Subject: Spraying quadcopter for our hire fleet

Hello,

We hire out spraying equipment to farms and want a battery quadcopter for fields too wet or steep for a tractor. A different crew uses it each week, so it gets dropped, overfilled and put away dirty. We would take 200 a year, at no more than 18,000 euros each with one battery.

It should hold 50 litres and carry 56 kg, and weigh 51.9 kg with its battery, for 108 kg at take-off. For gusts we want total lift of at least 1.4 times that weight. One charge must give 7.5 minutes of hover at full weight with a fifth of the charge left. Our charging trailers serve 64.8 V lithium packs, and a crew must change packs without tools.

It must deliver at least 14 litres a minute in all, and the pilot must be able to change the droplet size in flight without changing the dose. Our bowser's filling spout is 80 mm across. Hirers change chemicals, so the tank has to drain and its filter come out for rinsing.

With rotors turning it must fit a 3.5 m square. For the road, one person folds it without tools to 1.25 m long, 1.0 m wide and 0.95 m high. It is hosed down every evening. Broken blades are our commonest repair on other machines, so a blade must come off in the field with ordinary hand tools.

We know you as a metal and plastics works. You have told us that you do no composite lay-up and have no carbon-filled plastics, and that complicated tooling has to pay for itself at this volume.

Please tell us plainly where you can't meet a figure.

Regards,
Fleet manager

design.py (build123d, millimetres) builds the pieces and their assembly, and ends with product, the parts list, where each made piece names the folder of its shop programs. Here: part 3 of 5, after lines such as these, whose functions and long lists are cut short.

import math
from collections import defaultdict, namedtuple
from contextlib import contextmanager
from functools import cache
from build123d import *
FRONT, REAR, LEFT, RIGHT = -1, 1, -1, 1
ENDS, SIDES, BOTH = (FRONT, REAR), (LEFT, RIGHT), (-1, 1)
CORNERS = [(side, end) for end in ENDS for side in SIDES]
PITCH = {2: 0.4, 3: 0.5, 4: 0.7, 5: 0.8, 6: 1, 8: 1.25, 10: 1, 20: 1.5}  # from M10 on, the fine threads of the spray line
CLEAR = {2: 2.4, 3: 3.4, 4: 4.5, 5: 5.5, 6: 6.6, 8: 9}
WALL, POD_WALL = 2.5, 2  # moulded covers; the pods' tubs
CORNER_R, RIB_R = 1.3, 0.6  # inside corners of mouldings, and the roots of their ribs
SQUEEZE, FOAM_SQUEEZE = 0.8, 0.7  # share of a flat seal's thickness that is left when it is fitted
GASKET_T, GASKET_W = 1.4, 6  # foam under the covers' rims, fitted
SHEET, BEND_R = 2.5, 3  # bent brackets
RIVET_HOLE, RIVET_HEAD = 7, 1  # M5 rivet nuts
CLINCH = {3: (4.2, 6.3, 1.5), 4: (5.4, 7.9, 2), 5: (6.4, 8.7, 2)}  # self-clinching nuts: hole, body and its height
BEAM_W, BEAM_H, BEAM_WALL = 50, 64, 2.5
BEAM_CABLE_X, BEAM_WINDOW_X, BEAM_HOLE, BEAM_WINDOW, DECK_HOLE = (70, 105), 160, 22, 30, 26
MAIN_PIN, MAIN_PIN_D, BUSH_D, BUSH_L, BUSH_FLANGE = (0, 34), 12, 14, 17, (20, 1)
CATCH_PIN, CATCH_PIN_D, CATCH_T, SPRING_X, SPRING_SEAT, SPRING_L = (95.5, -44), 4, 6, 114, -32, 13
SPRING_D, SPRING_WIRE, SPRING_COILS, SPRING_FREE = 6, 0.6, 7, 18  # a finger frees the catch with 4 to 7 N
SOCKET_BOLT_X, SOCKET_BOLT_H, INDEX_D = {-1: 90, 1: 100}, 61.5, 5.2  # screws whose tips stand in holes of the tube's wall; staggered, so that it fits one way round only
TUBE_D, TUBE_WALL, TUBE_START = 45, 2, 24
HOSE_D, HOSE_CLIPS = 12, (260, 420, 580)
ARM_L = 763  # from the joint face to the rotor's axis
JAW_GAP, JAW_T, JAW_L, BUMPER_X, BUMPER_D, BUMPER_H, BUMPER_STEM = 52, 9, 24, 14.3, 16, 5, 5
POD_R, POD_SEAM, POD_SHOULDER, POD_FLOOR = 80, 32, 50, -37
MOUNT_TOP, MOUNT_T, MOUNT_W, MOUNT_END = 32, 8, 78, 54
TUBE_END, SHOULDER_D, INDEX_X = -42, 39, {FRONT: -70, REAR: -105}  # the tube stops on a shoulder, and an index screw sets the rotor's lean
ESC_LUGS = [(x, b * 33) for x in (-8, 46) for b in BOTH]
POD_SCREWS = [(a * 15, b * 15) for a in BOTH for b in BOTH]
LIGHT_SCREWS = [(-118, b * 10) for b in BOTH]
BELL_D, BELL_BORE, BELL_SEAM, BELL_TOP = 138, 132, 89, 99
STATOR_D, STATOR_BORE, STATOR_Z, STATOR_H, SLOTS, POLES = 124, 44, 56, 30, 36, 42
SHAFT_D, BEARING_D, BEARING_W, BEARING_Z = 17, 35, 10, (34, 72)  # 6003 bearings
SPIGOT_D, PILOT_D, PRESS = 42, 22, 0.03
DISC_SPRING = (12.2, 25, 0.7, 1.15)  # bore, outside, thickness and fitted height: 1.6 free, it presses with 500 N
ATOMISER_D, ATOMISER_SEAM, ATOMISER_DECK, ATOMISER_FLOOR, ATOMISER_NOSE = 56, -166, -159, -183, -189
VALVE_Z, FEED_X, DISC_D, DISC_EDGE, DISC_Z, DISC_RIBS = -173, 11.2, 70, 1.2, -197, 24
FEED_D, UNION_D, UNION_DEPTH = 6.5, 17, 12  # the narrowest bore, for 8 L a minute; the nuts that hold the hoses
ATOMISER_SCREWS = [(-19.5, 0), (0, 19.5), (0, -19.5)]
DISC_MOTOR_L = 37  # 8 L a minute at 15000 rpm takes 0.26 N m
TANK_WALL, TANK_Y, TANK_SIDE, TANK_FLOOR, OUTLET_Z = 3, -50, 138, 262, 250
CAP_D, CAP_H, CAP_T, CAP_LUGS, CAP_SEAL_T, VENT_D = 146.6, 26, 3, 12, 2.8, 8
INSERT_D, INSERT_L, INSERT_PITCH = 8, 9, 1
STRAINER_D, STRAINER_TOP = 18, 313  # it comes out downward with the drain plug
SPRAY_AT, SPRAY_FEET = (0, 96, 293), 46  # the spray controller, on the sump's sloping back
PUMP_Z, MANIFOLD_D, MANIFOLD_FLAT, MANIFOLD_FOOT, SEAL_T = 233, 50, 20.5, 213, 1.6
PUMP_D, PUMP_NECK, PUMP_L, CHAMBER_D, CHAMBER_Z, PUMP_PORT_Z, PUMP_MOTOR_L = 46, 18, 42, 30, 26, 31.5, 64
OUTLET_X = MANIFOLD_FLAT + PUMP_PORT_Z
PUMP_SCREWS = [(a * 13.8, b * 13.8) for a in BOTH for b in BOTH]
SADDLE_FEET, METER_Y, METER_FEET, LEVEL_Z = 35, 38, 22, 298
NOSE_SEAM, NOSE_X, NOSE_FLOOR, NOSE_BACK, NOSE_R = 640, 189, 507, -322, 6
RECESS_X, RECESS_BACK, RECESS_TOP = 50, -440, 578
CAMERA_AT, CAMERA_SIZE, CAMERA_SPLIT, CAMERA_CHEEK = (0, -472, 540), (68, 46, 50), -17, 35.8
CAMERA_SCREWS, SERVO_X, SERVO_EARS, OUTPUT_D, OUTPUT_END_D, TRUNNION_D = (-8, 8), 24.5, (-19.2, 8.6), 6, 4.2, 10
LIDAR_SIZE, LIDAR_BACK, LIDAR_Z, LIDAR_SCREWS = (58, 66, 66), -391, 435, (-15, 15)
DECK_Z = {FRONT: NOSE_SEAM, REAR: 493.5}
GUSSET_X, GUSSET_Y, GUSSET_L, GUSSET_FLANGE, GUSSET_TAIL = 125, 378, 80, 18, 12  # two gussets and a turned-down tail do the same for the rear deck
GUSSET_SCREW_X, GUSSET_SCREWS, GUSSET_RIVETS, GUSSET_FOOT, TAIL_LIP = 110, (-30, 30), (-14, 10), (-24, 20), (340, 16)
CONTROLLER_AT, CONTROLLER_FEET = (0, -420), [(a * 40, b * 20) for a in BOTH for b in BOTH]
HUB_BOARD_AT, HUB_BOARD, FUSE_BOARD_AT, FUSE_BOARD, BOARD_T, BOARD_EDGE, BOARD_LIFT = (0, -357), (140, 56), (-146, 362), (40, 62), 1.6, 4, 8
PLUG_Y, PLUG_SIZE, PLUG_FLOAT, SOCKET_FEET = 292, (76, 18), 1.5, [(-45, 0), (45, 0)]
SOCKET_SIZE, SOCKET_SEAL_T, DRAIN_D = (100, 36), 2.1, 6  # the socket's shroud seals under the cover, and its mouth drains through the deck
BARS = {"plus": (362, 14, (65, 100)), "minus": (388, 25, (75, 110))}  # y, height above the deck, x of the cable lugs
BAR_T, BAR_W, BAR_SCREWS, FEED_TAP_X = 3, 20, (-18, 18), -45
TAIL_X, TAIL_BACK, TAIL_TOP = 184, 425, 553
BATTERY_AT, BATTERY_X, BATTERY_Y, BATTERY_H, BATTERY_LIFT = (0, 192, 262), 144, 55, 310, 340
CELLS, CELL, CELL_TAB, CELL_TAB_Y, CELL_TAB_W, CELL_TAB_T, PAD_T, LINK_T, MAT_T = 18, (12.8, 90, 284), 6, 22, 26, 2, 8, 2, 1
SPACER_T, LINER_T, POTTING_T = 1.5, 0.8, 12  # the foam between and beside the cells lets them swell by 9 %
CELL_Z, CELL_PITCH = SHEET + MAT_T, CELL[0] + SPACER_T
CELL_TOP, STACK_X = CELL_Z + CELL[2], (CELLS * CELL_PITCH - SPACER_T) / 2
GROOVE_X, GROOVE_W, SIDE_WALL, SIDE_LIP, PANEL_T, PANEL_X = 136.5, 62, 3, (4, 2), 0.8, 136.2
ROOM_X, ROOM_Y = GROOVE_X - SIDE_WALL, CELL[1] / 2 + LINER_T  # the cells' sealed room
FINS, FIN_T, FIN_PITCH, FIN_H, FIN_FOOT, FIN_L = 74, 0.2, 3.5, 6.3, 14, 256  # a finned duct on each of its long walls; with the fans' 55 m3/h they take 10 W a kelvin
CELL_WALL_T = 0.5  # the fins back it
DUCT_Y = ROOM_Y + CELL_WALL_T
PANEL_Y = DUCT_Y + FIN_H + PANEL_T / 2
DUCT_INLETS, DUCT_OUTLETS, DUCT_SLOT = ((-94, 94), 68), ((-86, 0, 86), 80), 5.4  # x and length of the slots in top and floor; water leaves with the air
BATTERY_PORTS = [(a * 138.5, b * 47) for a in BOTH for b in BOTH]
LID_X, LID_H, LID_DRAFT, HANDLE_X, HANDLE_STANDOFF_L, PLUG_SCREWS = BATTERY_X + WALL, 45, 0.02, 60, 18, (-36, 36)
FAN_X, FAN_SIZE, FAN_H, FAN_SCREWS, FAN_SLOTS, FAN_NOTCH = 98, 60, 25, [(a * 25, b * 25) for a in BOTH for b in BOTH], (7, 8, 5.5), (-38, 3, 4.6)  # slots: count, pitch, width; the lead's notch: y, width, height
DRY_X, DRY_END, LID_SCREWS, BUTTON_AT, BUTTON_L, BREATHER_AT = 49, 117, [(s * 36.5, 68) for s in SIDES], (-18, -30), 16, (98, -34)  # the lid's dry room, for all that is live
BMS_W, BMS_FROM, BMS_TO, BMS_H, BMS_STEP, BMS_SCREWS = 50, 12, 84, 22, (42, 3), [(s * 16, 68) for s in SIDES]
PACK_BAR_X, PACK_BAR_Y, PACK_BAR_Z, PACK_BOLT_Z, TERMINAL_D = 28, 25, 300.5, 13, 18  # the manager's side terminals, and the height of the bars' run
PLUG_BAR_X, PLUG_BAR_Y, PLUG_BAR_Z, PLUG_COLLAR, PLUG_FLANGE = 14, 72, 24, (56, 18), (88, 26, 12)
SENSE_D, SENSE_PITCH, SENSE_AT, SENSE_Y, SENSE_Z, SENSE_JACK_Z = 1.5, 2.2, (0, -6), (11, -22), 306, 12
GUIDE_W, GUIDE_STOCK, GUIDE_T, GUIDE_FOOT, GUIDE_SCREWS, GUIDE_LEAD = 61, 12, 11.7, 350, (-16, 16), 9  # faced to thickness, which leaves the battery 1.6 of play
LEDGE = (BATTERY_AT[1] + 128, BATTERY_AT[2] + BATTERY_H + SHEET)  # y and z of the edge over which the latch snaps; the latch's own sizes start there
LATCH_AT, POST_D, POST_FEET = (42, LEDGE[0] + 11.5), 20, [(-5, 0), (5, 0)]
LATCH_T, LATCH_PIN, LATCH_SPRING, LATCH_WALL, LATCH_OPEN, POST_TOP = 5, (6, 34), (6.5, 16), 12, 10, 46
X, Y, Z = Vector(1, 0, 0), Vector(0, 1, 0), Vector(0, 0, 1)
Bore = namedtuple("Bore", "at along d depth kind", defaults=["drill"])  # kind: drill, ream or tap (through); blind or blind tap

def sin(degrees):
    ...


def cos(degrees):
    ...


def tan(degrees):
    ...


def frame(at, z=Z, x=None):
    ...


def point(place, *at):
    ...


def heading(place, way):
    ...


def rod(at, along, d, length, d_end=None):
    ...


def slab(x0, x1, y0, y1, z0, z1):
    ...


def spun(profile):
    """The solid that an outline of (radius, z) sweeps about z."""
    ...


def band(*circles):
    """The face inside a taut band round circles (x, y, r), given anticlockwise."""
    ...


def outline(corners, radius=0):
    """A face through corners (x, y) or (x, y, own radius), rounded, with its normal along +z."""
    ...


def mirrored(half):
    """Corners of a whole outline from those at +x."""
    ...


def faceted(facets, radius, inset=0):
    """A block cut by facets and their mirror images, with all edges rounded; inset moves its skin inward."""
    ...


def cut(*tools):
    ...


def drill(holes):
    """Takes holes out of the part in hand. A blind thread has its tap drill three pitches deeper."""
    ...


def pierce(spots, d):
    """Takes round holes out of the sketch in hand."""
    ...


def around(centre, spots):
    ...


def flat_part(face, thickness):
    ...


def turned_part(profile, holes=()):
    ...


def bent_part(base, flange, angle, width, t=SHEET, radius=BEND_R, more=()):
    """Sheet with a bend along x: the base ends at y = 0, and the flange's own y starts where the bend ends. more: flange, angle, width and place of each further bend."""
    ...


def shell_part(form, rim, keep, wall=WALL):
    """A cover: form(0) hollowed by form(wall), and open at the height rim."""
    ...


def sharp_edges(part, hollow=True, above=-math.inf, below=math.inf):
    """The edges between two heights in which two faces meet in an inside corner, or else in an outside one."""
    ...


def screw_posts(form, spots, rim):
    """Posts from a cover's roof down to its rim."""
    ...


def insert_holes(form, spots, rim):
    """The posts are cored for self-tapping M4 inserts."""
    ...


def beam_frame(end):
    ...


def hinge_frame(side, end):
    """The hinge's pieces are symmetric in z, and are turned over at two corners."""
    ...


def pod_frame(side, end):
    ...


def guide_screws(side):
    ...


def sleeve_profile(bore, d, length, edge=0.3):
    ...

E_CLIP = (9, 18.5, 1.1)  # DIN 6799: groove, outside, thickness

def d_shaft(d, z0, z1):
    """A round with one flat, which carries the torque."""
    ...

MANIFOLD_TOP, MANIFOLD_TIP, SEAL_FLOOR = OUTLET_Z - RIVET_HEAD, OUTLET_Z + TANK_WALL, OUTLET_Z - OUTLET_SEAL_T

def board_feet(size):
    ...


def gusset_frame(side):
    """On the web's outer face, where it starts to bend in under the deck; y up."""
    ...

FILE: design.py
def gusset_faces(side):
    """A web with a flange under the rear deck, and one on the back of the cross member."""
    half, reach, middle = GUSSET_L / 2, GUSSET_X - GUSSET_SCREW_X - SHEET - BEND_R, sum(GUSSET_FOOT) / 2
    into = gusset_frame(side).inverse() * beam_frame(REAR)
    low, high = [point(into, side * GUSSET_X, BEAM_W / 2 + RIVET_HEAD + SHEET + BEND_R, z) for z in GUSSET_FOOT]
    web = outline([(side * half, 0), (-side * half, 0), (-side * half, -GUSSET_TAIL, 4), (low.X - side * GUSSET_TAIL, low.Y, 10), (low.X, low.Y), (high.X, high.Y)])

    def flange(length, spots, d):
        with BuildSketch() as face:
            add(outline(mirrored([(length / 2, 0), (length / 2, GUSSET_FLANGE, 4)])))
            pierce([(x, reach) for x in spots], d)
        return face.sketch
    length = GUSSET_FOOT[1] - GUSSET_FOOT[0]
    foot = flange(length, [side * (middle - z) for z in GUSSET_RIVETS], CLEAR[5]), 90, length, frame((low + high) / 2, Z, (low - high) * side)
    return web, flange(GUSSET_L, GUSSET_SCREWS, CLINCH[5][0]), 90, GUSSET_L, SHEET, BEND_R, [foot]


def make_deck_gusset(side):
    return bent_part(*gusset_faces(side))


def bar_face(pole):
    lugs = BARS[pole][2]
    with BuildSketch() as bar:
        RectangleRounded(2 * lugs[1] + BAR_W, BAR_W, 4)
        pierce([(s * x, 0) for s in SIDES for x in lugs] + [(FEED_TAP_X, 0)], CLEAR[5])
        pierce([(x, 0) for x in BAR_SCREWS], CLEAR[6])
    return bar.sketch


def make_bus_bar(pole):
    return flat_part(bar_face(pole), BAR_T)


def make_board(size):
    with BuildPart() as board:
        with BuildSketch():
            Rectangle(*size)
            pierce(board_feet(size), 3.2)
        extrude(amount=BOARD_T)
    return board.part


# ---------------------------------------------------------------- camera and lidar

def camera_block(inset):
    w, d, h = CAMERA_SIZE
    with BuildPart() as block:
        with BuildSketch(Plane.YZ):
            RectangleRounded(d - 2 * inset, h - 2 * inset, 10 - inset)
        extrude(amount=w / 2 - inset, both=True)
    return block.part


def make_camera_housing():
    half = CAMERA_SIZE[0] / 2
    with BuildPart() as housing:
        add(camera_block(0).cut(camera_block(WALL)))
        add(slab(-half, half, CAMERA_SPLIT, 30, -30, 30), mode=Mode.INTERSECT)
        add([rod((SERVO_X + 2.5, 0, z), X, 4.6, half - SERVO_X - 2.5) for z in SERVO_EARS])
        add(slab(-11, 7.5, 10, 21, -9, 9))  # seat of the camera module
        add([rod((-half, 0, 0), -X, 15, CAMERA_CHEEK - half - 0.3), rod((-half, 0, 0), -X, TRUNNION_D - 0.4, 5.5)])
        drill([Bore((half, 0, 0), -X, 12.2, WALL), Bore((-half + WALL, 0, 0), -X, 6, 10)])
        drill([Bore((half, 0, z), -X, d, depth) for z in SERVO_EARS for d, depth in ((CLEAR[2], half - SERVO_X - 2.5), (4.2, 1.5))])
    return housing.part


def make_camera_bezel():
    with BuildPart() as bezel:
        add(camera_block(0))
        add(slab(-40, 40, -30, CAMERA_SPLIT, -30, 30), mode=Mode.INTERSECT)
        with BuildSketch(Plane.XZ.offset(CAMERA_SIZE[1] / 2)):
            RectangleRounded(58.4, 28.4, 3.2)
        extrude(amount=-2, mode=Mode.SUBTRACT)
        cut(slab(-26, 26, -30, 0, -11, 11))
    return bezel.part


def camera_bracket_faces(side):
    drop, shift = RECESS_TOP - CAMERA_AT[2] - SHEET - BEND_R, -side * 8
    with BuildSketch() as foot:
        add(outline(mirrored([(15, 0), (15, -14, 3)])))
    with BuildSketch() as cheek:
        add(outline([(-15, 0), (15, 0), (15, 4), (-15, 4)]))
        add(band((shift, drop, 13), (-11, 5, 4), (11, 5, 4)))
        if side == RIGHT:  # takes the flat on the servo's output
            cut(Pos(shift, drop) * Rot(0, 0, -90) * d_shaft(OUTPUT_END_D + 0.1, -1, 0).faces().sort_by(Axis.Z)[-1])
    return foot.sketch, cheek.sketch, 90, 30


def camera_bracket_holes(side):
    """The left one carries the hollow trunnion."""
    pivot = Bore((8, SHEET + BEND_R, RECESS_TOP - CAMERA_AT[2]), -Y, TRUNNION_D, SHEET, "ream")
    return [pivot] * (side == LEFT) + [Bore((x, -8, 0), Z, CLINCH[3][0], SHEET) for x in CAMERA_SCREWS]


def make_camera_bracket(side):
    with BuildPart() as bracket:
        add(bent_part(*camera_bracket_faces(side)))
        drill(camera_bracket_holes(side))
    return bracket.part


def lidar_bracket_faces():
    drop = NOSE_FLOOR - LIDAR_Z - SHEET - BEND_R
    with BuildSketch() as foot:
        add(outline(mirrored([(25, 0), (25, -22, 5)])))
        pierce([(x, -12) for x in LIDAR_SCREWS], CLEAR[4])
    with BuildSketch() as web:
        add(outline(mirrored([(25, 0), (25, drop + 10, 5)])))
        pierce([(x, drop) for x in LIDAR_SCREWS], CLEAR[4])
        pierce([(0, drop - 18)], 18)
    return foot.sketch, web.sketch, 90, 50


def make_lidar_bracket():
    return bent_part(*lidar_bracket_faces())


# ---------------------------------------------------------------- battery

SIDE_L = BATTERY_H - SHEET
SIDE_HOLES = [Bore((x, y, z), way, 5, 13, "tap") for x, y in BATTERY_PORTS[2:] for z, way in ((0, Z), (SIDE_L, -Z))]


def battery_side_face():
    """Flat toward the cells, with a lip for each cell wall; outside, a groove for the guide between two hollow, ribbed posts."""
    web, slot, (reach, lip) = ROOM_X, PANEL_T / 2 + 0.15, SIDE_LIP
    flute = lambda y: [(BATTERY_X, y - 1.5), (BATTERY_X - 0.8, y - 0.7), (BATTERY_X - 0.8, y + 0.7), (BATTERY_X, y + 1.5)]
    half = [(GROOVE_X, GROOVE_W / 2), (BATTERY_X, GROOVE_W / 2, 1), *flute(42.5), (BATTERY_X, BATTERY_Y, 4), (web, BATTERY_Y), (web, PANEL_Y + slot), (PANEL_X + 0.3, PANEL_Y + slot),
            (PANEL_X + 0.3, PANEL_Y - slot), (web, PANEL_Y - slot), (web, DUCT_Y + lip, 0.5), (web - reach, DUCT_Y + lip, 0.5), (web - reach, DUCT_Y, 0.5), (web, DUCT_Y)]
    with BuildSketch() as side:
        add(outline(half + [(c[0], -c[1], *c[2:]) for c in half[::-1]]))
        with Locations([(BATTERY_PORTS[2][0] + 0.3, k * 37.5) for k in BOTH]):
            RectangleRounded(6.5, 9, 1.5, mode=Mode.SUBTRACT)
        pierce(BATTERY_PORTS[2:], 5 - PITCH[5])
    return side.sketch.face()


def make_battery_side():
    with BuildPart() as side:
        extrude(battery_side_face(), SIDE_L, dir=Z)
        drill(SIDE_HOLES)
    return side.part


def battery_panel_face():
    return outline(mirrored([(PANEL_X, 0), (PANEL_X, SIDE_L)]), 1)


def make_battery_panel():
    return flat_part(battery_panel_face(), PANEL_T)


def cell_wall_face():
    return outline(mirrored([(ROOM_X - 0.2, 0), (ROOM_X - 0.2, SIDE_L)]), 1)


def make_cell_wall():
    return flat_part(cell_wall_face(), CELL_WALL_T)


def make_battery_fins():
    """A strip folded into a square wave; its crests are bonded to a cell wall and to a panel."""
    with BuildPart() as fins:
        with BuildSketch(Plane.XZ):
            with Locations([(k * FIN_PITCH, FIN_H / 2) for k in range(FINS)]):
                Rectangle(FIN_T, FIN_H)
            with Locations([((k + 0.5) * FIN_PITCH, FIN_T / 2 if k % 2 else FIN_H - FIN_T / 2) for k in range(FINS - 1)]):
                Rectangle(FIN_PITCH, FIN_T)
        extrude(amount=-FIN_L)
    return fins.part


def duct_slots(xs, length):
    """Takes the ducts' mouths out of the sketch in hand."""
    cut(*[Pos(x, k * (PANEL_Y - PANEL_T / 2 - 0.2 - DUCT_SLOT / 2)) * outline(mirrored([(length / 2, -DUCT_SLOT / 2), (length / 2, DUCT_SLOT / 2)]), 2) for x in xs for k in BOTH])


def battery_floor_face():
    half = [(GROOVE_X, GROOVE_W / 2), (BATTERY_X - 2, GROOVE_W / 2), (BATTERY_X, GROOVE_W / 2 + 2), (BATTERY_X, BATTERY_Y, 4)]
    with BuildSketch() as floor:
        add(outline(mirrored([(c[0], -c[1], *c[2:]) for c in half[::-1]] + half)))
        pierce(BATTERY_PORTS, CLEAR[5])
        duct_slots(*DUCT_OUTLETS)
    return floor.sketch


def make_battery_floor():
    return flat_part(battery_floor_face(), SHEET)


PLUG_OFFSET, STANDOFF_HOLE = PLUG_Y - BATTERY_AT[1], 7.2

PACK_GROMMETS = [SENSE_AT, *[(s * (PACK_BAR_X + BAR_T / 2), PACK_BAR_Y) for s in SIDES]]


def battery_top_face():
    """It shuts the cells' room, and its ears rest on the guides."""
    ear = GROOVE_X + GUIDE_STOCK
    with BuildSketch() as top:
        add(outline(mirrored([(LID_X, -BATTERY_Y), (LID_X, -34), (ear, -26), (ear, 26), (LID_X, 34), (LID_X, BATTERY_Y), (56, BATTERY_Y), (56, LEDGE[0] - BATTERY_AT[1])]), 4))
        pierce(BATTERY_PORTS + [(x, PLUG_OFFSET) for x in PLUG_SCREWS], CLEAR[5])
        pierce([(s * HANDLE_X, 0) for s in SIDES], STANDOFF_HOLE)
        pierce(BMS_SCREWS + LID_SCREWS, CLEAR[4])
        pierce(PACK_GROMMETS, DECK_HOLE)
        pierce([BREATHER_AT], 12.2)
        duct_slots(*DUCT_INLETS)
        with Locations((0, PLUG_OFFSET)):
            RectangleRounded(PLUG_COLLAR[0] + 0.6, PLUG_COLLAR[1] + 0.6, 3.3, mode=Mode.SUBTRACT)
    return top.sketch


def make_battery_top():
    return flat_part(battery_top_face(), SHEET)


@cache
def lid_form(inset):
    wall = lambda x, y, a, b: ((x, y, 0), (a, b, LID_DRAFT))
    floor = ((0, 0, -10), (0, 0, -1))
    main = [wall(LID_X, 0, 1, 0), wall(0, BATTERY_Y, 0, 1), wall(0, -BATTERY_Y, 0, -1), ((LID_X, 0, LID_H - 12), (1, 0, 1)), ((0, 0, LID_H), (0, 0, 1)), floor]
    tongue = [wall(DRY_X, 0, 1, 0), wall(0, 20, 0, -1), wall(0, DRY_END, 0, 1), ((0, 0, LID_H - 3), (0, 0, 1)), floor]
    return faceted(main, 4, inset).fuse(faceted(tongue, 4, inset))


def handle_holes():
    return [rod((s * HANDLE_X, 0, 0), Z, 8.4, LID_H, 6) for s in SIDES]


def dry_room_face(grow=0):
    """The outside of the gasket, on whose middle the partitions stand."""
    x = DRY_X - WALL / 2 + GASKET_W / 2 + grow
    return outline(mirrored([(x, -BATTERY_Y - grow), (x, DRY_END + grow)]), 2)


def battery_gasket_face():
    x = DRY_X - WALL / 2 - GASKET_W / 2
    with BuildSketch() as gasket:
        add(dry_room_face())
        cut(outline(mirrored([(x, GASKET_W - BATTERY_Y), (x, DRY_END - GASKET_W)]), 2))
    return gasket.sketch


def make_battery_gasket():
    return flat_part(battery_gasket_face(), GASKET_T / FOAM_SQUEEZE)


def lid_gap():
    """The dry room's rim stands on the gasket, the rest of the lid on the top plate."""
    return Solid.extrude(dry_room_face(0.5), Z * GASKET_T)


def lid_partition(side):
    """It parts the dry room from a fan's. The fan's lead passes a notch, which is filled with sealant."""
    x, (y, wide, high) = side * (DRY_X - WALL / 2), FAN_NOTCH
    section = outline([(x - 0.9, 0), (x + 0.9, 0), (x + 1.4, LID_H), (x - 1.4, LID_H)])
    web = Solid.extrude(Plane.XZ.offset(BATTERY_Y) * section, Y * 2 * BATTERY_Y).intersect(lid_form(WALL / 2)).solid()
    return web.cut(Solid.extrude(Plane.YZ.offset(x - 2) * outline([(y - wide / 2, 0), (y + wide / 2, 0), (y + wide / 2 - 0.2, high), (y - wide / 2 + 0.2, high)]), X * 4))


def make_battery_lid():
    count, pitch, wide = FAN_SLOTS
    with BuildPart() as lid:
        add(shell_part(lid_form, 0, Keep.TOP))
        add([lid_partition(side) for side in SIDES])
        cut(lid_gap())
        add([*screw_posts(lid_form, LID_SCREWS, 0), *[rod((s * HANDLE_X, 0, 0), Z, 12.4, LID_H - 1, 13.2) for s in SIDES]])
        fillet(sharp_edges(lid, above=FAN_NOTCH[2] + 1), CORNER_R)
        cut(*insert_holes(lid_form, LID_SCREWS, 0), *handle_holes())
        with BuildSketch(Plane.XY.offset(LID_H)):  # the fans draw here, and blow down the ducts
            for x in [(k - (count - 1) / 2) * pitch for k in range(count)]:
                with Locations([(s * FAN_X + x, 0) for s in SIDES]):
                    SlotOverall(round(2 * math.sqrt((FAN_SIZE / 2 - 1) ** 2 - x ** 2)), wide, rotation=90)
            with Locations([at for s in SIDES for at in around((s * FAN_X, 0), FAN_SCREWS)]):
                Circle(CLEAR[4] / 2)
            with Locations(BUTTON_AT):
                Circle(6.2)
        extrude(amount=-WALL, mode=Mode.SUBTRACT)
    return lid.part


PAD_CORNERS = mirrored([(CELL[1] / 2, 0, 3), (CELL[1] / 2, CELL[2], 3)])
LINER_CORNERS = mirrored([(STACK_X, 0, 3), (STACK_X, CELL[2], 3)])


def make_cell_pad():
    return flat_part(outline(PAD_CORNERS), PAD_T)


def make_cell_spacer():
    return flat_part(outline(PAD_CORNERS), SPACER_T)


def make_cell_liner():
    """A heat-conducting pad: it holds the cells between the cell walls, and leads their heat there."""
    return flat_part(outline(LINER_CORNERS), LINER_T)


def mat_face():
    return outline(mirrored([(ROOM_X - 0.5, s * (ROOM_Y - 0.3)) for s in BOTH]), 2)


def make_cell_mat():
    return flat_part(mat_face(), MAT_T)


def link_face():
    return outline(mirrored([(CELL_PITCH / 2 + 4, -CELL_TAB_W / 2), (CELL_PITCH / 2 + 4, CELL_TAB_W / 2)]), 2)


def make_cell_link():
    return flat_part(link_face(), LINK_T)


PACK_RUN = STACK_X - (CELL[0] - CELL_TAB_T) / 2 - PACK_BAR_X - BAR_T - 2 * BEND_R  # the straight between the bends
PACK_LEG = PACK_BAR_Z - BEND_R - CELL_TOP - 1
PACK_BOLT = BATTERY_H + SHEET + PACK_BOLT_Z - PACK_BAR_Z - BAR_T - BEND_R  # up the riser from its bend


def make_pack_bar():
    """Its leg is welded to an end cell's tab. It runs in over the potting, and rises through a grommet to the manager."""
    r, t, run, top = BEND_R, BAR_T, PACK_RUN, BAR_T + BEND_R + PACK_BOLT + BAR_W / 2
    with BuildPart() as bar:
        extrude(Plane.XZ * outline([(-r - t, top), (-r - t, 0, r + t), (run + r, 0, r), (run + r, -r - PACK_LEG), (run + r + t, -r - PACK_LEG), (run + r + t, t, r + t), (-r, t, r), (-r, top)]), BAR_W / 2, both=True)
        drill([Bore((-r, 0, t + r + PACK_BOLT), -X, CLEAR[6], t)])
    return bar.part


def plug_bar_face():
    span = PLUG_OFFSET - PLUG_BAR_Y
    with BuildSketch() as bar:
        with Locations((0, span / 2)):
            RectangleRounded(BAR_W, span + TERMINAL_D, 4)
        pierce([(0, 0), (0, span)], CLEAR[6])
    return bar.sketch


def make_plug_bar():
    return flat_part(plug_bar_face(), BAR_T)


GUIDE_L = BATTERY_AT[2] + BATTERY_H - GUIDE_FOOT
GUIDE_BORE, GUIDE_SEAT = 12, 5  # the counterbores, and what is left under the screws' heads


def guide_face():
    return outline(mirrored([(GUIDE_W / 2 - 8, 0, 6), (GUIDE_W / 2, 30), (GUIDE_W / 2, GUIDE_L - 14), (GUIDE_W / 2 - 5, GUIDE_L, 3)]))


def guide_holes():
    return [(0, at.Z - GUIDE_FOOT) for at in guide_screws(RIGHT)]


def make_battery_guide():
    with BuildPart() as guide:
        extrude(guide_face(), GUIDE_T)
        with Locations([(x, y, GUIDE_T) for x, y in guide_holes()]):
            CounterBoreHole(CLEAR[5] / 2, GUIDE_BORE / 2, GUIDE_T - GUIDE_SEAT)
        with BuildSketch(Plane.YZ):  # gathers the battery from 5 aside
            Polygon((GUIDE_L - GUIDE_LEAD, GUIDE_T), (GUIDE_L, GUIDE_T - GUIDE_LEAD * tan(30)), (GUIDE_L, GUIDE_T), align=None)
        extrude(amount=GUIDE_W, both=True, mode=Mode.SUBTRACT)
    return guide.part


LEDGE_FRAME = frame((0, LEDGE[0] - LATCH_AT[1], LEDGE[1] - DECK_Z[REAR]), X, Y)  # in the post: x back from the ledge, y up
POST_H, POST_SLOT, SLOT_FOOT = LEDGE[1] + POST_TOP - DECK_Z[REAR], LATCH_T + 0.6, -3.8
POST_PROFILE = [(0, 0), (POST_D / 2 - 0.5, 0), (POST_D / 2, 0.5), (POST_D / 2, POST_H - 1), (POST_D / 2 - 1, POST_H), (0, POST_H)]
POST_POCKET = Bore(point(LEDGE_FRAME, LATCH_WALL, LATCH_SPRING[1], 0), Y, SPRING_D + 0.5, LATCH_SPRING[0] + SPRING_L - LATCH_WALL, "blind")
POST_HOLES = [Bore(point(LEDGE_FRAME, *LATCH_PIN, POST_D / 2), -X, CATCH_PIN_D, POST_D), *[Bore((x, y, 0), Z, 4, 11.5, "blind tap") for x, y in POST_FEET]]


def make_latch_post():
    with BuildPart() as post:
        add(turned_part(POST_PROFILE, [*POST_HOLES, POST_POCKET._replace(at=POST_POCKET.at - Y * POST_D, depth=POST_POCKET.depth + POST_D)]))
        foot = point(LEDGE_FRAME, LATCH_WALL, SLOT_FOOT, 0)
        with BuildSketch(Plane.XZ.offset(-foot.Y)):
            with Locations((0, foot.Z + 40)):
                SlotOverall(80, POST_SLOT, rotation=90)
        extrude(amount=POST_D, mode=Mode.SUBTRACT)
    return post.part


def latch_face():
    """A hanging pawl: the sinking battery pushes its ramp aside, and a lift only presses it against its stop. A thumb on its tail frees it."""
    (x, y), (seat, z), low = LATCH_PIN, LATCH_SPRING, 3
    heel = x + (LATCH_WALL - x - (y - low) * sin(LATCH_OPEN)) / cos(LATCH_OPEN)  # meets the post when the toe is free
    with BuildSketch() as latch:
        add(outline([(-4, 1.4, 0.6), (3, 1.4), (heel, low), (seat + 0.6, z - 4.5), (seat, z - 3.3), (seat, z + 3.3), (seat + 1.5, z + 4.5), (x + 4.5, y - 3), (LATCH_WALL, POST_TOP - 4), (LATCH_WALL, POST_TOP + 1),
                     (17, POST_TOP + 5, 2), (16, POST_TOP + 14, 3), (8, POST_TOP + 14, 3), (x - 4.3, y + 2, 10), (x - 4.6, y - 5), (-4, 4, 2)]))
        pierce([LATCH_PIN], CATCH_PIN_D + 0.3)
    return latch.sketch


def make_battery_latch():
    return flat_part(latch_face(), LATCH_T)


# ---------------------------------------------------------------- bought parts

CAP_HEADS = {2: (3.8, 1.5), 3: (5.5, 2.5), 4: (7, 3), 5: (8.5, 4), 6: (10, 5)}  # ISO 4762: head and key
BUTTON_HEADS = {3: (5.7, 1.65, 2), 4: (7.6, 2.2, 2.5), 5: (9.5, 2.75, 3), 6: (10.5, 3.3, 4), 8: (14, 4.4, 5)}  # ISO 7380: head, height and key
LOCK_NUTS = {4: (7, 3.2, 5), 5: (8, 4.7, 6.2), 6: (10, 5.2, 7)}  # ISO 10511: flats, height of the metal and in all


def hexagon(flats, z0, z1):
    return Solid.extrude(outline([(flats / 2 / cos(30) * cos(a), flats / 2 / cos(30) * sin(a)) for a in range(0, 360, 60)]).moved(Pos(0, 0, z0)), Z * (z1 - z0))


def unit(solids, less=()):
    """A bought part's outside."""
    with BuildPart() as part:
        add(solids)
        if less:
            cut(*less)
    return part.part


def block(length, width, z0, z1, radius=3, at=(0, 0)):
    return Solid.extrude(Pos(*at, z0) * outline(mirrored([(length / 2, -width / 2), (length / 2, width / 2)]), radius), Z * (z1 - z0))


def pegs(spots, d, z0, z1):
    return [rod((x, y, z0), Z, d, z1 - z0) for x, y in spots]


JACK_L = 4
JACKS = {  # keyed sockets, in each unit's own axes, and the way in which they face
    "Computer": {"hub": ((-50, 6, 11), -X), "radio": ((-50, 22, 11), -X), "camera": ((-30, 32, 11), Y), "lidar": ((30, 32, 11), Y)},
    "Radio": {"hub": ((4, 12, 16), Z), "computer": ((14, -29, 8), -Y), REAR: ((-14, -29, 8), -Y), FRONT: ((0, -29, 8), -Y)},
    "RTK receiver": {"hub": ((4, 12, 14), Z), FRONT: ((-12, 29, 7), Y), REAR: ((0, 29, 7), Y)},
    "Converter": {"in": ((-55, 16, 13), -X), "out": ((55, 14, 13), X)},
    "Flight controller": {"hub": ((0, 8, 20), Z)},
    "Lidar": {"hub": ((-4.5, 18, 0), -Z), "computer": ((4.5, 18, 0), -Z)},
    "Battery manager": {**{s: ((s * 18, BMS_FROM, 8), -Y) for s in SIDES}, "button": ((BUTTON_AT[0], BMS_FROM, 17), -Y), "plug": ((0, 50, BMS_H), Z)},
    "Battery plug": {"manager": ((0, 0, SHEET + PLUG_BAR_Z), Z)},
    "Battery socket": {"hub": ((-SOCKET_SIZE[0] / 2, 0, 44), -X)},
    "Spray controller": {name: ((x, 25, 10), Y) for name, x in ((LEFT, -30), ("meter", -8), ("level", 8), ("hub", 19), (RIGHT, 30))},
    "Speed controller": {**{k: ((-24, k * 8, -4), -X) for k in BOTH}, "hub": ((-24, 0, 7), -X)}}


def jacks(name, d=8):
    return [rod(Vector(at) - way * 2, way, d, JACK_L + 2) for at, way in JACKS.get(name, {}).values()]


def make_cap_screw(d, length):
    head, key = CAP_HEADS[d]
    return unit([spun([(0, -length), (d * 0.4, -length), (d / 2, d * 0.1 - length), (d / 2, 0), (head / 2, 0), (head / 2, d * 0.9), (head / 2 - d * 0.08, d), (0, d)])], [hexagon(key, d * 0.45, d)])


def make_button_screw(d, length):
    head, high, key = BUTTON_HEADS[d]
    crown = [(head / 2, 0), (head / 2, high * 0.15), (head * 0.45, high * 0.42), (head * 0.35, high * 0.76), (key * 0.62, high), (0, high)]
    return unit([spun([(0, -length), (d * 0.4, -length), (d / 2, d * 0.1 - length), (d / 2, 0), *crown])], [hexagon(key, high * 0.35, high)])


def make_lock_nut(d):
    flats, metal, high = LOCK_NUTS[d]
    return unit([hexagon(flats, 0, metal), rod((0, 0, metal), Z, flats * 0.94, high - metal, flats * 0.8)], pegs([(0, 0)], d, 0, high))


def make_ring(bore, d, high):
    return turned_part([(bore / 2, 0), (d / 2, 0), (d / 2, high), (bore / 2, high)])


def make_dowel(d, length):
    return turned_part([(0, 0), (d * 0.4, 0), (d / 2, d * 0.1), (d / 2, length - d * 0.1), (d * 0.4, length), (0, length)])


def make_spring_pin(d, length):
    return unit([make_dowel(d, length)], [*pegs([(0, 0)], d * 0.6, 0, length), slab(0, d, -0.3, 0.3, 0, length)])


def make_e_clip():
    groove, outside, t = E_CLIP
    return unit([make_ring(groove, outside, t)], [slab(0, outside, -groove * 0.42, groove * 0.42, 0, t)])


def make_rivet_nut():
    return turned_part([(2.5, RIVET_HEAD), (5, RIVET_HEAD), (5, 0), (3.5, 0), (3.5, -12), (2.5, -12)])


def make_tank_insert():
    r = INSERT_D / 2
    return turned_part([(2.5, -INSERT_L), (r - 0.6, -INSERT_L), (r, 1.5 - INSERT_L), (r, 0), (5.5, 0), (5.5, RIVET_HEAD), (2.5, RIVET_HEAD)])


def make_clinch_nut(d):
    hole, body, high = CLINCH[d]
    return turned_part([(d / 2, -0.9), (hole / 2, -0.9), (hole / 2, 0), (body / 2, 0), (body / 2, high), (d / 2, high)])


def make_grommet(hole, t=SHEET):
    r = hole / 2
    return turned_part([(r - 1.2, 1.2), (r + 1.5, 1.2), (r + 1.5, 0), (r, 0), (r, -t), (r + 0.8, -t), (r, -t - 1.2), (r - 1.2, -t - 1.2)])


def make_insert():
    return turned_part([(2, -8), (2.8, -8), (3.25, -6.5), (3.25, 0), (2, 0)])


def make_bumper():
    r, head = BUMPER_STEM / 2, BUMPER_D / 2
    return turned_part([(0, -JAW_T - 3), (r - 0.8, -JAW_T - 3), (r + 0.8, -JAW_T), (r, -JAW_T), (r, 0), (head, 0), (head, BUMPER_H - 1.5), (head - 1.5, BUMPER_H), (0, BUMPER_H)])


def make_pump_pad():
    """About the pump motor's axis, x. The saddle squeezes it from 8 to 7 against the tank's floor."""
    return unit([slab(-7, 7, -8, 8, 18, TANK_FLOOR - PUMP_Z)], [rod((-8, 0, 0), X, 44, 16)])


def make_disc_spring():
    bore, d, t, high = DISC_SPRING
    return turned_part([(d / 2, 0), (d / 2, t), (bore / 2, high), (bore / 2, high - t)])


def make_power_button():
    return turned_part([(0, -BUTTON_L), (6, -BUTTON_L), (6, 0), (7, 0), (7, 0.8), (6.2, 1.5), (0, 1.5)])


def make_standoff():
    return unit([hexagon(5.5, 0, BOARD_LIFT)], pegs([(0, 0)], 3, 0, BOARD_LIFT))


def make_bearing_ring(outer):
    a, b, step = SHAFT_D / 2, BEARING_D / 2, 11.4
    if outer:
        return turned_part([(step + 0.1, 0.3), (15, 0.3), (15, 0), (b - 0.3, 0), (b, 0.3), (b, BEARING_W - 0.3), (b - 0.3, BEARING_W), (15, BEARING_W), (15, BEARING_W - 0.3), (step + 0.1, BEARING_W - 0.3)])
    return make_ring(2 * a, 2 * step, BEARING_W)


def make_hinge_bush():
    (flange, t), a, b = BUSH_FLANGE, MAIN_PIN_D / 2, (BUSH_D + PRESS) / 2
    return turned_part([(a, t - BUSH_L), (b - 0.3, t - BUSH_L), (b, t - BUSH_L + 0.8), (b, 0), (flange / 2, 0), (flange / 2, t), (a + 0.6, t), (a, t - 0.6)])


TUBE_FRAME = frame((0, 0, 0), X, Z)


def make_arm_tube():
    """One tube serves all four arms: it has an index hole for the lean of each rotor."""
    index = [(hinge_frame(side, end) * TUBE_FRAME).inverse() * pod_frame(side, end) * Pos(INDEX_X[end], 0, TUBE_D / 2) for side, end in CORNERS]
    wall = [(r, z + TUBE_START) for r, z in sleeve_profile(TUBE_D - 2 * TUBE_WALL, TUBE_D, ARM_L + TUBE_END - TUBE_START, 0.5)]
    keys = [Bore((k * TUBE_D / 2, 0, x), -X * k, INDEX_D, 5) for k, x in SOCKET_BOLT_X.items()]
    return turned_part(wall, [*keys, *[Bore(at.position, heading(at, -Z), INDEX_D, 5) for at in index]])


def make_stator():
    with BuildPart() as stator:
        with BuildSketch(Plane.XY.offset(STATOR_Z)):
            Circle(45)
            Circle(39, mode=Mode.SUBTRACT)
            with PolarLocations(0, SLOTS):
                add(outline([(44, -2), (59.5, -2), (60, -4.2), (STATOR_D / 2 - 0.15, -4.2), (STATOR_D / 2 - 0.15, 4.2), (60, 4.2), (59.5, 2), (44, 2)]))
        extrude(amount=STATOR_H)
        with BuildSketch(Plane.XY.offset(STATOR_Z)):  # its aluminium spider
            Circle(26)
            with PolarLocations(32, 6):
                Rectangle(16, 6)
            Circle(STATOR_BORE / 2, mode=Mode.SUBTRACT)
        extrude(amount=22)
        cut(rod((0, 0, STATOR_Z), Z, STATOR_BORE + 1, 0.5, STATOR_BORE))
    return stator.part


def make_winding():
    coil = slab(46, 59, -3.7, 3.7, STATOR_Z - 4, STATOR_Z + STATOR_H + 4).cut(slab(40, 60, -2, 2, STATOR_Z, STATOR_Z + STATOR_H))
    return unit([Pos(0, 0, STATOR_Z - 6) * make_ring(94, 102, 3), *[Rot(0, 0, 360 / SLOTS * k) * coil for k in range(SLOTS)]])


def make_magnet_ring():
    gaps = [Rot(0, 0, 360 / POLES * k) * slab(60, 65.3, -0.5, 0.5, STATOR_Z - 1, STATOR_Z + STATOR_H) for k in range(POLES)]
    return unit([Pos(0, 0, STATOR_Z - 0.5) * make_ring(STATOR_D + 1.4, BELL_BORE - 0.1, STATOR_H)], gaps)


ESC_LUG_Z = 5


def make_speed_controller():
    floor, table = POD_FLOOR + POD_WALL, MOUNT_TOP - MOUNT_T
    fins = [slab(-22, 52, y - 1, y + 1, floor + 1, -20) for y in range(-24, 25, 6)]
    ears = [slab(x - 4.5, x + 4.5, -33, 33, ESC_LUG_Z, 12) for x in (ESC_LUGS[0][0], ESC_LUGS[2][0])]
    return unit([block(78, 54, -22, 14, 4, (15, 0)), *fins, *ears, *jacks("Speed controller", 11), *pegs(ESC_LUGS, 9, ESC_LUG_Z, table), *pegs(POD_SCREWS, 9, floor, -20)],
                [*pegs(ESC_LUGS, CLEAR[4], ESC_LUG_Z, table), *pegs(POD_SCREWS, 4, floor, floor + 14)])


def light_block(width, low, high, x0, x1):
    return Solid.extrude(Plane.YZ.offset(x0) * outline(mirrored([(width / 2, low), (width / 2, high)]), 4), X * (x1 - x0))


def make_navigation_light():
    ribs = [slab(-137, -131, s * 27 - 1, s * 27 + 1, z - 1, z + 1) for s in BOTH for z in (41, 49, 57)]
    return unit([light_block(54, MOUNT_TOP, 66, -137, -124), slab(-124, -113, -15, 15, MOUNT_TOP, MOUNT_TOP + 3)], [*ribs, *pegs(LIGHT_SCREWS, CLEAR[3], MOUNT_TOP, MOUNT_TOP + 3)])


def make_navigation_lens():
    return unit([light_block(44, MOUNT_TOP + 2, 64, -143, -137)])


def make_atomiser_motor():
    return unit([spun([(3.05, 0), (23, 0), (23, DISC_MOTOR_L - 4), (20, DISC_MOTOR_L), (0, DISC_MOTOR_L), (0, 22), (3.05, 22)])], pegs(ATOMISER_SCREWS, 3, 0, 8))


def make_atomiser_shaft():
    tip = DISC_Z + 2.5 - ATOMISER_DECK
    return unit([d_shaft(6, tip, tip + 7.5), rod((0, 0, tip + 7.5), Z, 6, 22 - 7.5 - tip)], pegs([(0, 0)], 3, tip, tip + 8))


RISER_L, FITTING_L, METER_L = 58, 21, 70


def make_check_valve():
    """z along its M10 x 1 thread; the hose comes down on the riser."""
    body = spun([(0, -8), (5, -8), (5, 0.3), (12, 0.3), (12, 18), (13.5, 18), (13.5, 30), (10, 34), (0, 34)])
    passages = [rod((0, 0, -8), Z, FEED_D, 20), rod((0, 0, 9), X, FEED_D + 0.5, RISER_L), rod((RISER_L, 0, 9), -X, HOSE_D, UNION_DEPTH)]
    return unit([body, rod((0, 0, 9), X, 15, RISER_L), rod((RISER_L, 0, 9), -X, UNION_D, 16)], passages)


def make_pump_motor():
    r = CHAMBER_D / 2 - 0.05
    profile = [(2.55, -5.5), (r, -5.5), (r, -4.2), (13.3, -4.2), (13.3, -1.4), (r, -1.4), (r, 0), (PUMP_D / 2, 0), (PUMP_D / 2, 8), (22, 9), (22, 52), (PUMP_D / 2, 53), (PUMP_D / 2, PUMP_MOTOR_L - 2),
               (21, PUMP_MOTOR_L), (0, PUMP_MOTOR_L), (0, 40), (2.55, 40)]
    return unit([spun(profile)], pegs(PUMP_SCREWS, 3, 0, 8))


IMPELLER_Z = CHAMBER_Z + 0.7


def make_pump_shaft():
    tip = IMPELLER_Z + 1.5 - PUMP_L
    return unit([d_shaft(5, tip, tip + 7.5), rod((0, 0, tip + 7.5), Z, 5, 40 - 7.5 - tip)])


def make_o_ring(groove, bore):
    with BuildPart() as ring:
        Torus((groove + bore) / 4, 1)
    return ring.part


def make_hose_fitting():
    return unit([rod((0, 0, -7), Z, 10, 7), hexagon(14, 0, 5), rod((0, 0, 5), Z, UNION_D, FITTING_L - 5)], [*pegs([(0, 0)], FEED_D, -7, FITTING_L), rod((0, 0, FITTING_L), -Z, HOSE_D, UNION_DEPTH)])


def make_drain_plug():
    flutes = [rod((21 * cos(a), 21 * sin(a), 2), Z, 8, 8) for a in range(0, 360, 45)]
    return unit([spun([(0, -10), (10, -10), (10, 0), (19, 0), (19, 5), (13, 9), (0, 9)])], flutes)


def make_strainer():
    """A finger on the drain plug: the liquid comes in through its mesh, and leaves by its windows at the pumps' ports."""
    r, foot = STRAINER_D / 2, MANIFOLD_FOOT - SEAL_T + 10
    windows = [Rot(0, 0, a) * slab(-r - 1, r + 1, -4.8, 4.8, PUMP_Z - 8, PUMP_Z + 8) for a in (0, 90)]
    mesh = [Rot(0, 0, a) * slab(-r - 1, r + 1, -2.5, 2.5, z, z + 25) for a in (0, 60, 120) for z in (MANIFOLD_TIP, MANIFOLD_TIP + 28)]
    return unit([spun([(0, foot), (r, foot), (r, STRAINER_TOP - 3), (r - 2, STRAINER_TOP), (0, STRAINER_TOP), (0, STRAINER_TOP - 3), (r - 1.5, STRAINER_TOP - 3), (r - 1.5, foot + 2), (0, foot + 2)])], windows + mesh)


def make_vent_valve():
    return turned_part([(0, -CAP_T - 4), (VENT_D / 2 - 1, -CAP_T - 4), (VENT_D / 2 + 1, -CAP_T), (VENT_D / 2, -CAP_T), (VENT_D / 2, 0), (10, 0), (9, 2), (0, 3)])


def make_pump_saddle():
    """z down from the inserts' heads."""
    drop = TANK_FLOOR - RIVET_HEAD - PUMP_Z
    loop = lambda r: Solid.extrude(Plane.YZ.offset(-7) * band((0, drop, r), (0, -30, r)), X * 14)
    strap = loop(23).fuse(slab(-7, 7, -SADDLE_FEET - 7, SADDLE_FEET + 7, 0, 1))
    return unit([strap], [loop(22), slab(-8, 8, -30, 30, -60, 0), *pegs([(0, k * SADDLE_FEET) for k in BOTH], CLEAR[5], 0, 1)])


def make_flow_meter():
    """z down; each of its two channels runs along y, in line with a pump's outlet."""
    drop = TANK_FLOOR - RIVET_HEAD - PUMP_Z
    channels = lambda d: [rod((s * OUTLET_X, -METER_L / 2, drop), Y, d, METER_L) for s in SIDES]
    mouths = [rod((s * OUTLET_X, k * METER_L / 2, drop), -Y * k, HOSE_D, UNION_DEPTH) for s in SIDES for k in BOTH]
    return unit([*[block(28, 40, 0, drop + 11, 5, (s * OUTLET_X, 0)) for s in SIDES], block(2 * OUTLET_X, 30, 0, 3), block(24, 30, 0, 16), *channels(UNION_D)],
                [*channels(FEED_D), *mouths, *pegs([(s * METER_FEET, 0) for s in SIDES], CLEAR[5], 0, 3)])


HOSE_OFFSET = TUBE_D / 2 + HOSE_D / 2 + 1.5


def make_hose_clip():
    """z along the tube, and the hose at +x."""
    rings = [rod((0, 0, 0), Z, TUBE_D + 3, 10), rod((HOSE_OFFSET, 0, 0), Z, HOSE_D + 3, 10)]
    return unit(rings, [rod((0, 0, 0), Z, TUBE_D, 10), rod((HOSE_OFFSET, 0, 0), Z, HOSE_D, 10), slab(-30, 0, -12, 12, 0, 10)])


def make_level_sensor():
    return unit([block(38, 16, 0, 3, 7), *pegs([(-12, 0), (12, 0)], 13, 3, 7)], pegs([(0, 0)], CLEAR[5], 0, 3))


def make_lamp():
    with BuildPart() as lamp:
        for z, (a, b) in ((0, (28, 17)), (9, (24, 14)), (16, (14, 8))):
            with BuildSketch(Plane.XY.offset(z)):
                Ellipse(a, b)
        loft()
        add(rod((0, 0, 0), -Z, 12, 9))
    return lamp.part


def make_panel_nut():
    return unit([hexagon(15, 0, 3)], pegs([(0, 0)], 12, 0, 3))


def make_servo_case():
    body = [slab(-16.7, 6.1, -6.1, 6.1, -15.9, 6.8), slab(-21.5, 10.8, -6.1, 6.1, 0, 2.5), rod((0, 0, 6.8), Z, 11.6, 4)]
    return unit(body, [*pegs([(x, 0) for x in SERVO_EARS], 2, 0, 2.5), rod((0, 0, 3), Z, OUTPUT_D + 0.1, 8)])


OUTPUT_SHOULDER = CAMERA_CHEEK - SERVO_X
OUTPUT_TIP = OUTPUT_SHOULDER + SHEET - 0.2


def make_servo_output():
    return unit([rod((0, 0, 3), Z, OUTPUT_D, OUTPUT_SHOULDER - 3), d_shaft(OUTPUT_END_D, OUTPUT_SHOULDER, OUTPUT_TIP)], pegs([(0, 0)], 2, OUTPUT_TIP - 6, OUTPUT_TIP))


def make_camera_module():
    return unit([slab(-11, 7.5, -4, 10, -9, 9), rod((-1, -4, 0), -Y, 14, 14)])


def make_camera_window():
    return unit([block(58, 28, 0, 2)])


def make_lidar():
    """z forward from its back. A frame stands round the window, with a lip under it, and a seam and two screws show on each side."""
    w, d, h = LIDAR_SIZE
    heads = [rod((s * (w / 2 - 1.5), y, 24), X * s, 5.5, 1.2) for s in SIDES for y in (-22, 22)]
    body = [block(w - 3, h - 3, 0, d - 12, 4), block(w, h, d - 12, d, 5), block(w - 1, h - 1, 8, 11, 5), block(w - 8, 4, d, d + 3, 1.5, (0, 3 - h / 2)), *heads, *jacks("Lidar", 7)]
    return unit(body, [block(w - 8, h - 18, d - 2, d), *pegs([(x, 0) for x in LIDAR_SCREWS], 4, 0, 9)])


def make_lidar_window():
    w, d, h = LIDAR_SIZE
    return unit([block(w - 8, h - 18, d - 2, d - 0.5)])


def make_module(name, length, width, high, feet, thread):
    """A cased electronic unit, ribbed on top, with tapped feet."""
    ribs = [slab(x - 1, x + 1, 4 - width / 2, width / 2 - 4, high - 2, high) for x in range(8 - length // 2, length // 2 - 4, 8)]
    return unit([block(length, width, 0, high, 4).cut(*ribs), *jacks(name)], pegs(feet, thread, 0, min(high - 4, 9)))


def make_spray_controller():
    return unit([block(78, 50, 0, 18, 4), block(2 * SPRAY_FEET + 14, 16, 0, 3, 6), *jacks("Spray controller")], pegs([(s * SPRAY_FEET, 0) for s in SIDES], CLEAR[5], 0, 3))


def make_radio_antenna():
    return unit([block(80, 22, 0, 1.2, 2), block(8, 8, 1.2, 4, 1)])


def make_damper():
    return turned_part([(0, 15), (2, 15), (2, 10), (6, 10), (5, 5), (6, 0), (2, 0), (2, 6), (0, 6)])


def make_flight_controller():
    return unit([block(94, 54, 0, 2, 6), block(66, 46, 2, 20, 5), *jacks("Flight controller", 12)], pegs(CONTROLLER_FEET, CLEAR[4], 0, 2))


def make_plain_nut():
    return unit([hexagon(7, 0, 3.2)], pegs([(0, 0)], 4, 0, 3.2))


def make_antenna():
    return turned_part([(0, -8), (6, -8), (6, 0), (21, 0), (21, 14), (16, 26), (0, 28)])


PLUG_TIP, SOCKET_H = DECK_Z[REAR] + 8, TAIL_TOP - WALL - SOCKET_SEAL_T - DECK_Z[REAR]


def taper(size, z0, grow0, z1, grow1):
    return Solid.make_loft([(Pos(0, 0, z) * outline(mirrored([(size[0] / 2 + grow, k * (size[1] / 2 + grow)) for k in BOTH]), 2)).outer_wire() for z, grow in ((z0, grow0), (z1, grow1))], ruled=True)


def make_battery_socket():
    """z up from the deck, y back from the plug. Its contacts float: the guides alone hold the battery."""
    posts = [block(54, BAR_W - 2, 0, high, 3, (0, y - PLUG_Y)) for y, high, _ in BARS.values()]
    threads = [rod((x, y - PLUG_Y, high), -Z, 6, 10) for y, high, _ in BARS.values() for x in BAR_SCREWS]
    mouth = [taper(PLUG_SIZE, PLUG_TIP - DECK_Z[REAR] - 1.5, PLUG_FLOAT, SOCKET_H, PLUG_FLOAT), taper(PLUG_SIZE, SOCKET_H - 6, PLUG_FLOAT, SOCKET_H, 2 * PLUG_FLOAT), *pegs([(0, 0)], DRAIN_D, 0, 8)]
    body = [block(*SOCKET_SIZE, 0, SOCKET_H, 4), slab(-24, 24, 0, BARS["minus"][0] - PLUG_Y, 0, 8), *jacks("Battery socket")]
    return unit(body + posts, [*mouth, *threads, *pegs(SOCKET_FEET, 4, 0, 9)])


PLUG_TERMINALS = [Bore((s * PLUG_BAR_X, 0, SHEET + PLUG_BAR_Z), -Z, 6, 11) for s in SIDES]
BMS_TERMINALS = [hole for s in SIDES for hole in (Bore((s * PACK_BAR_X, PACK_BAR_Y, PACK_BOLT_Z), -X * s, 6, 11), Bore((s * PLUG_BAR_X, PLUG_BAR_Y, PLUG_BAR_Z), -Z, 6, 11))]


def make_battery_plug():
    """Its flange is bedded under the top plate, and its insulating collar brings the terminals up into the dry room."""
    drop, (length, width, flange) = PLUG_TIP - BATTERY_AT[2] - BATTERY_H, PLUG_FLANGE
    body = [block(*PLUG_SIZE, drop + 5, 0, 2), taper(PLUG_SIZE, drop, -2, drop + 5, 0), block(length, width, -flange, 0), block(*PLUG_COLLAR, 0, SHEET + PLUG_BAR_Z), *jacks("Battery plug", 6)]
    return unit(body, [*pegs([(x, 0) for x in PLUG_SCREWS], 5, -10.5, 0), *[rod(*hole[:4]) for hole in PLUG_TERMINALS]])

def make_battery_manager():
    """The cells' bars come to its sides and the plug's to its top; the sense leads' socket lies between the jacks of its front."""
    half, (step, clear) = BMS_W / 2, BMS_STEP
    case = block(BMS_W, BMS_TO - BMS_FROM, 0, BMS_H, 3, (0, (BMS_FROM + BMS_TO) / 2)).cut(slab(-half, half, BMS_FROM, step, 0, clear))
    terminals = [rod(hole.at, hole.along, TERMINAL_D - 1, 5) for hole in BMS_TERMINALS]
    sense = slab(-7, 7, BMS_FROM - JACK_L, BMS_FROM, SENSE_JACK_Z - 6, SENSE_JACK_Z + 6)
    return unit([case, sense, *terminals, *jacks("Battery manager", 6)], [*pegs(BMS_SCREWS, 4, 0, 9), *[rod(*hole[:4]) for hole in BMS_TERMINALS]])


def make_feed_lug(d, length):
    return unit([Solid.extrude(band((0, 0, 5), (0, -10, 2.5)), Z * 2), rod((0, -9, d / 2 + 0.1), -Y, d, length)], pegs([(0, 0)], 5.3, 0, 2))


def make_cable_lug():
    return unit([Solid.extrude(band((0, 0, 5.5), (0, -10, 4.5)), Z * 2), rod((0, -11, 4.6), -Y, 9, 14)], pegs([(0, 0)], 5.3, 0, 2))


def cell_x(k):
    return (k - (CELLS - 1) / 2) * CELL_PITCH


def cell_frame(k):
    return Pos(cell_x(k), 0, CELL_Z) * Rot(0, 0, 180 * k)


def link_frame(k):
    return Pos(cell_x(k + 0.5), CELL_TAB_Y if k % 2 else -CELL_TAB_Y, CELL_TOP + CELL_TAB)


def pack_bar_frame(side):
    return Pos(side * (PACK_BAR_X + BAR_T + BEND_R), PACK_BAR_Y, PACK_BAR_Z) * Rot(0, 0, 90 - side * 90)


def sense_points():
    """Where the sense leads are soldered: on the stack's two end tabs, and on every link between them."""
    ends = [(cell_x(k), SENSE_Y[0], CELL_TOP + CELL_TAB) for k in (0, CELLS - 1)]
    return [ends[0], *[(cell_x(k + 0.5), SENSE_Y[(k + 1) % 2], CELL_TOP + CELL_TAB + LINK_T) for k in range(CELLS - 1)], ends[1]]


def make_potting():
    """Poured over the tabs and links, round the bars and leads that stand on them."""
    inside = [*[cell_frame(k) * make_cell() for k in range(CELLS)], *[link_frame(k) * make_cell_link() for k in range(CELLS - 1)], *[pack_bar_frame(s) * make_pack_bar() for s in SIDES]]
    return unit([slab(-ROOM_X, ROOM_X, -ROOM_Y, ROOM_Y, CELL_TOP, CELL_TOP + POTTING_T)], inside + [rod(at, Z, SENSE_D + 0.1, POTTING_T) for at in sense_points()])


STANDOFF_TOP, STANDOFF_THREAD = HANDLE_STANDOFF_L - SHEET, 9.5


def make_handle_standoff():
    floor = STANDOFF_TOP - STANDOFF_THREAD
    return turned_part([(0, -SHEET), (STANDOFF_HOLE / 2, -SHEET), (STANDOFF_HOLE / 2, STANDOFF_TOP), (2.5, STANDOFF_TOP), (2.5, floor), (0, floor)])


def make_breather():
    return unit([hexagon(17, 0, 3), rod((0, 0, 3), Z, 16, 3), rod((0, 0, 0), -Z, 12, 7)], [rod((0, 0, 2), -Z, 7, 9)])


def make_cell():
    t, w, h = CELL
    return unit([block(t, w, 0, h, 2), *[slab(-CELL_TAB_T / 2, CELL_TAB_T / 2, s * CELL_TAB_Y - CELL_TAB_W / 2, s * CELL_TAB_Y + CELL_TAB_W / 2, h, h + CELL_TAB) for s in BOTH]])


def make_fan():
    blades = [Rot(0, 0, a) * Pos(20, 0, FAN_H / 2) * Rot(50, 0, 0) * slab(-9, 9.5, -7, 7, -0.5, 0.5) for a in range(0, 360, 45)]
    case = block(FAN_SIZE, FAN_SIZE, 0, FAN_H, 4).cut(rod((0, 0, 0), Z, FAN_SIZE - 3, FAN_H), *pegs(FAN_SCREWS, CLEAR[4], 0, FAN_H))
    return unit([case, rod((0, 0, 1), Z, 30, FAN_H - 2), *blades])


def make_handle():
    bridge = outline(mirrored([(HANDLE_X + 11, 0), (HANDLE_X + 9, 30, 12), (HANDLE_X - 14, 46, 20)]))
    grip = outline(mirrored([(HANDLE_X - 11, 0), (HANDLE_X - 16, 32, 10)]))
    feet = [(s * HANDLE_X, 0) for s in SIDES]
    return unit([Solid.extrude(Plane.XZ.offset(-11) * bridge.cut(grip).face(), -Y * 22)], [*pegs(feet, CLEAR[5], 0, 12), *pegs(feet, 10, 12, 50)])


# ---------------------------------------------------------------- the product, in the order in which it is put together

places, bodies = defaultdict(list), defaultdict(list, frame=[])
joins, joints, stops, drives, springs, order = [], [], [], [], [], []
benches = [order]
FLIP = Rot(180, 0, 0)
LABEL = {(side, end): f"{'left' if side == LEFT else 'right'} {'front' if end == FRONT else 'rear'}" for side, end in CORNERS}
SIDE_NAME, END_NAME = {LEFT: "Left", RIGHT: "Right"}, {FRONT: "Front", REAR: "Rear"}


def listed(vector):
    return [round(v, 5) for v in vector]


def put(name, place, body="frame", way=Z, travel=40, path=(), beside=False):
    """Adds a copy. It comes from way, or by path, both in its own axes; beside: in the same step as the copy before."""
    places[name].append(place)
    copy = f"{name}-{len(places[name])}"
    bodies[body].append(copy)
    if beside:
        benches[-1][-1]["put"].append(copy)
    elif path:
        benches[-1].append({"put": [copy], "path": [listed(heading(place, Vector(move))) for move in path]})
    else:
        benches[-1].append({"put": [copy], "from": listed(heading(place, way)), "travel": travel})
    return copy


def put_all(name, spots, body="frame", travel=15):
    """Copies that come along their own z; those that stand parallel go in together."""
    return [put(name, place, body, travel=travel, beside=k > 0 and (heading(place, Z) - heading(spots[k - 1], Z)).length < 1e-6) for k, place in enumerate(spots)]


def screws(kind, d, length, spots, body="frame"):
    return put_all(f"{kind} screw M{d}x{length}", spots, body, length + 4)


def spots_on(place, points, z=0, under=False):
    return [place * Pos(x, y, z) * Rot(180 * under, 0, 0) for x, y in points]


def join(how, first, *others):
    joins.extend([other, first, how] for other in others)


def hinge(name, on, moves, place, axis=Z, **more):
    joints.append({"name": name, "type": "hinge", "on": on, "moves": moves, "at": listed(place.position), "axis": listed(heading(place, axis)), **more})


def stop(joint, at, *between):
    stops.append({"joint": joint, "at": at, "between": list(between)})


@contextmanager
def built_aside(name, *moves):
    """What is put inside is built on a bench, and then comes to its place by the moves (from its place outward)."""
    benches.append([])
    yield
    order.append({"group": name, "steps": benches.pop()})
    benches[-1].append({"put": ["@" + name], "path": [listed(move) for move in moves]})
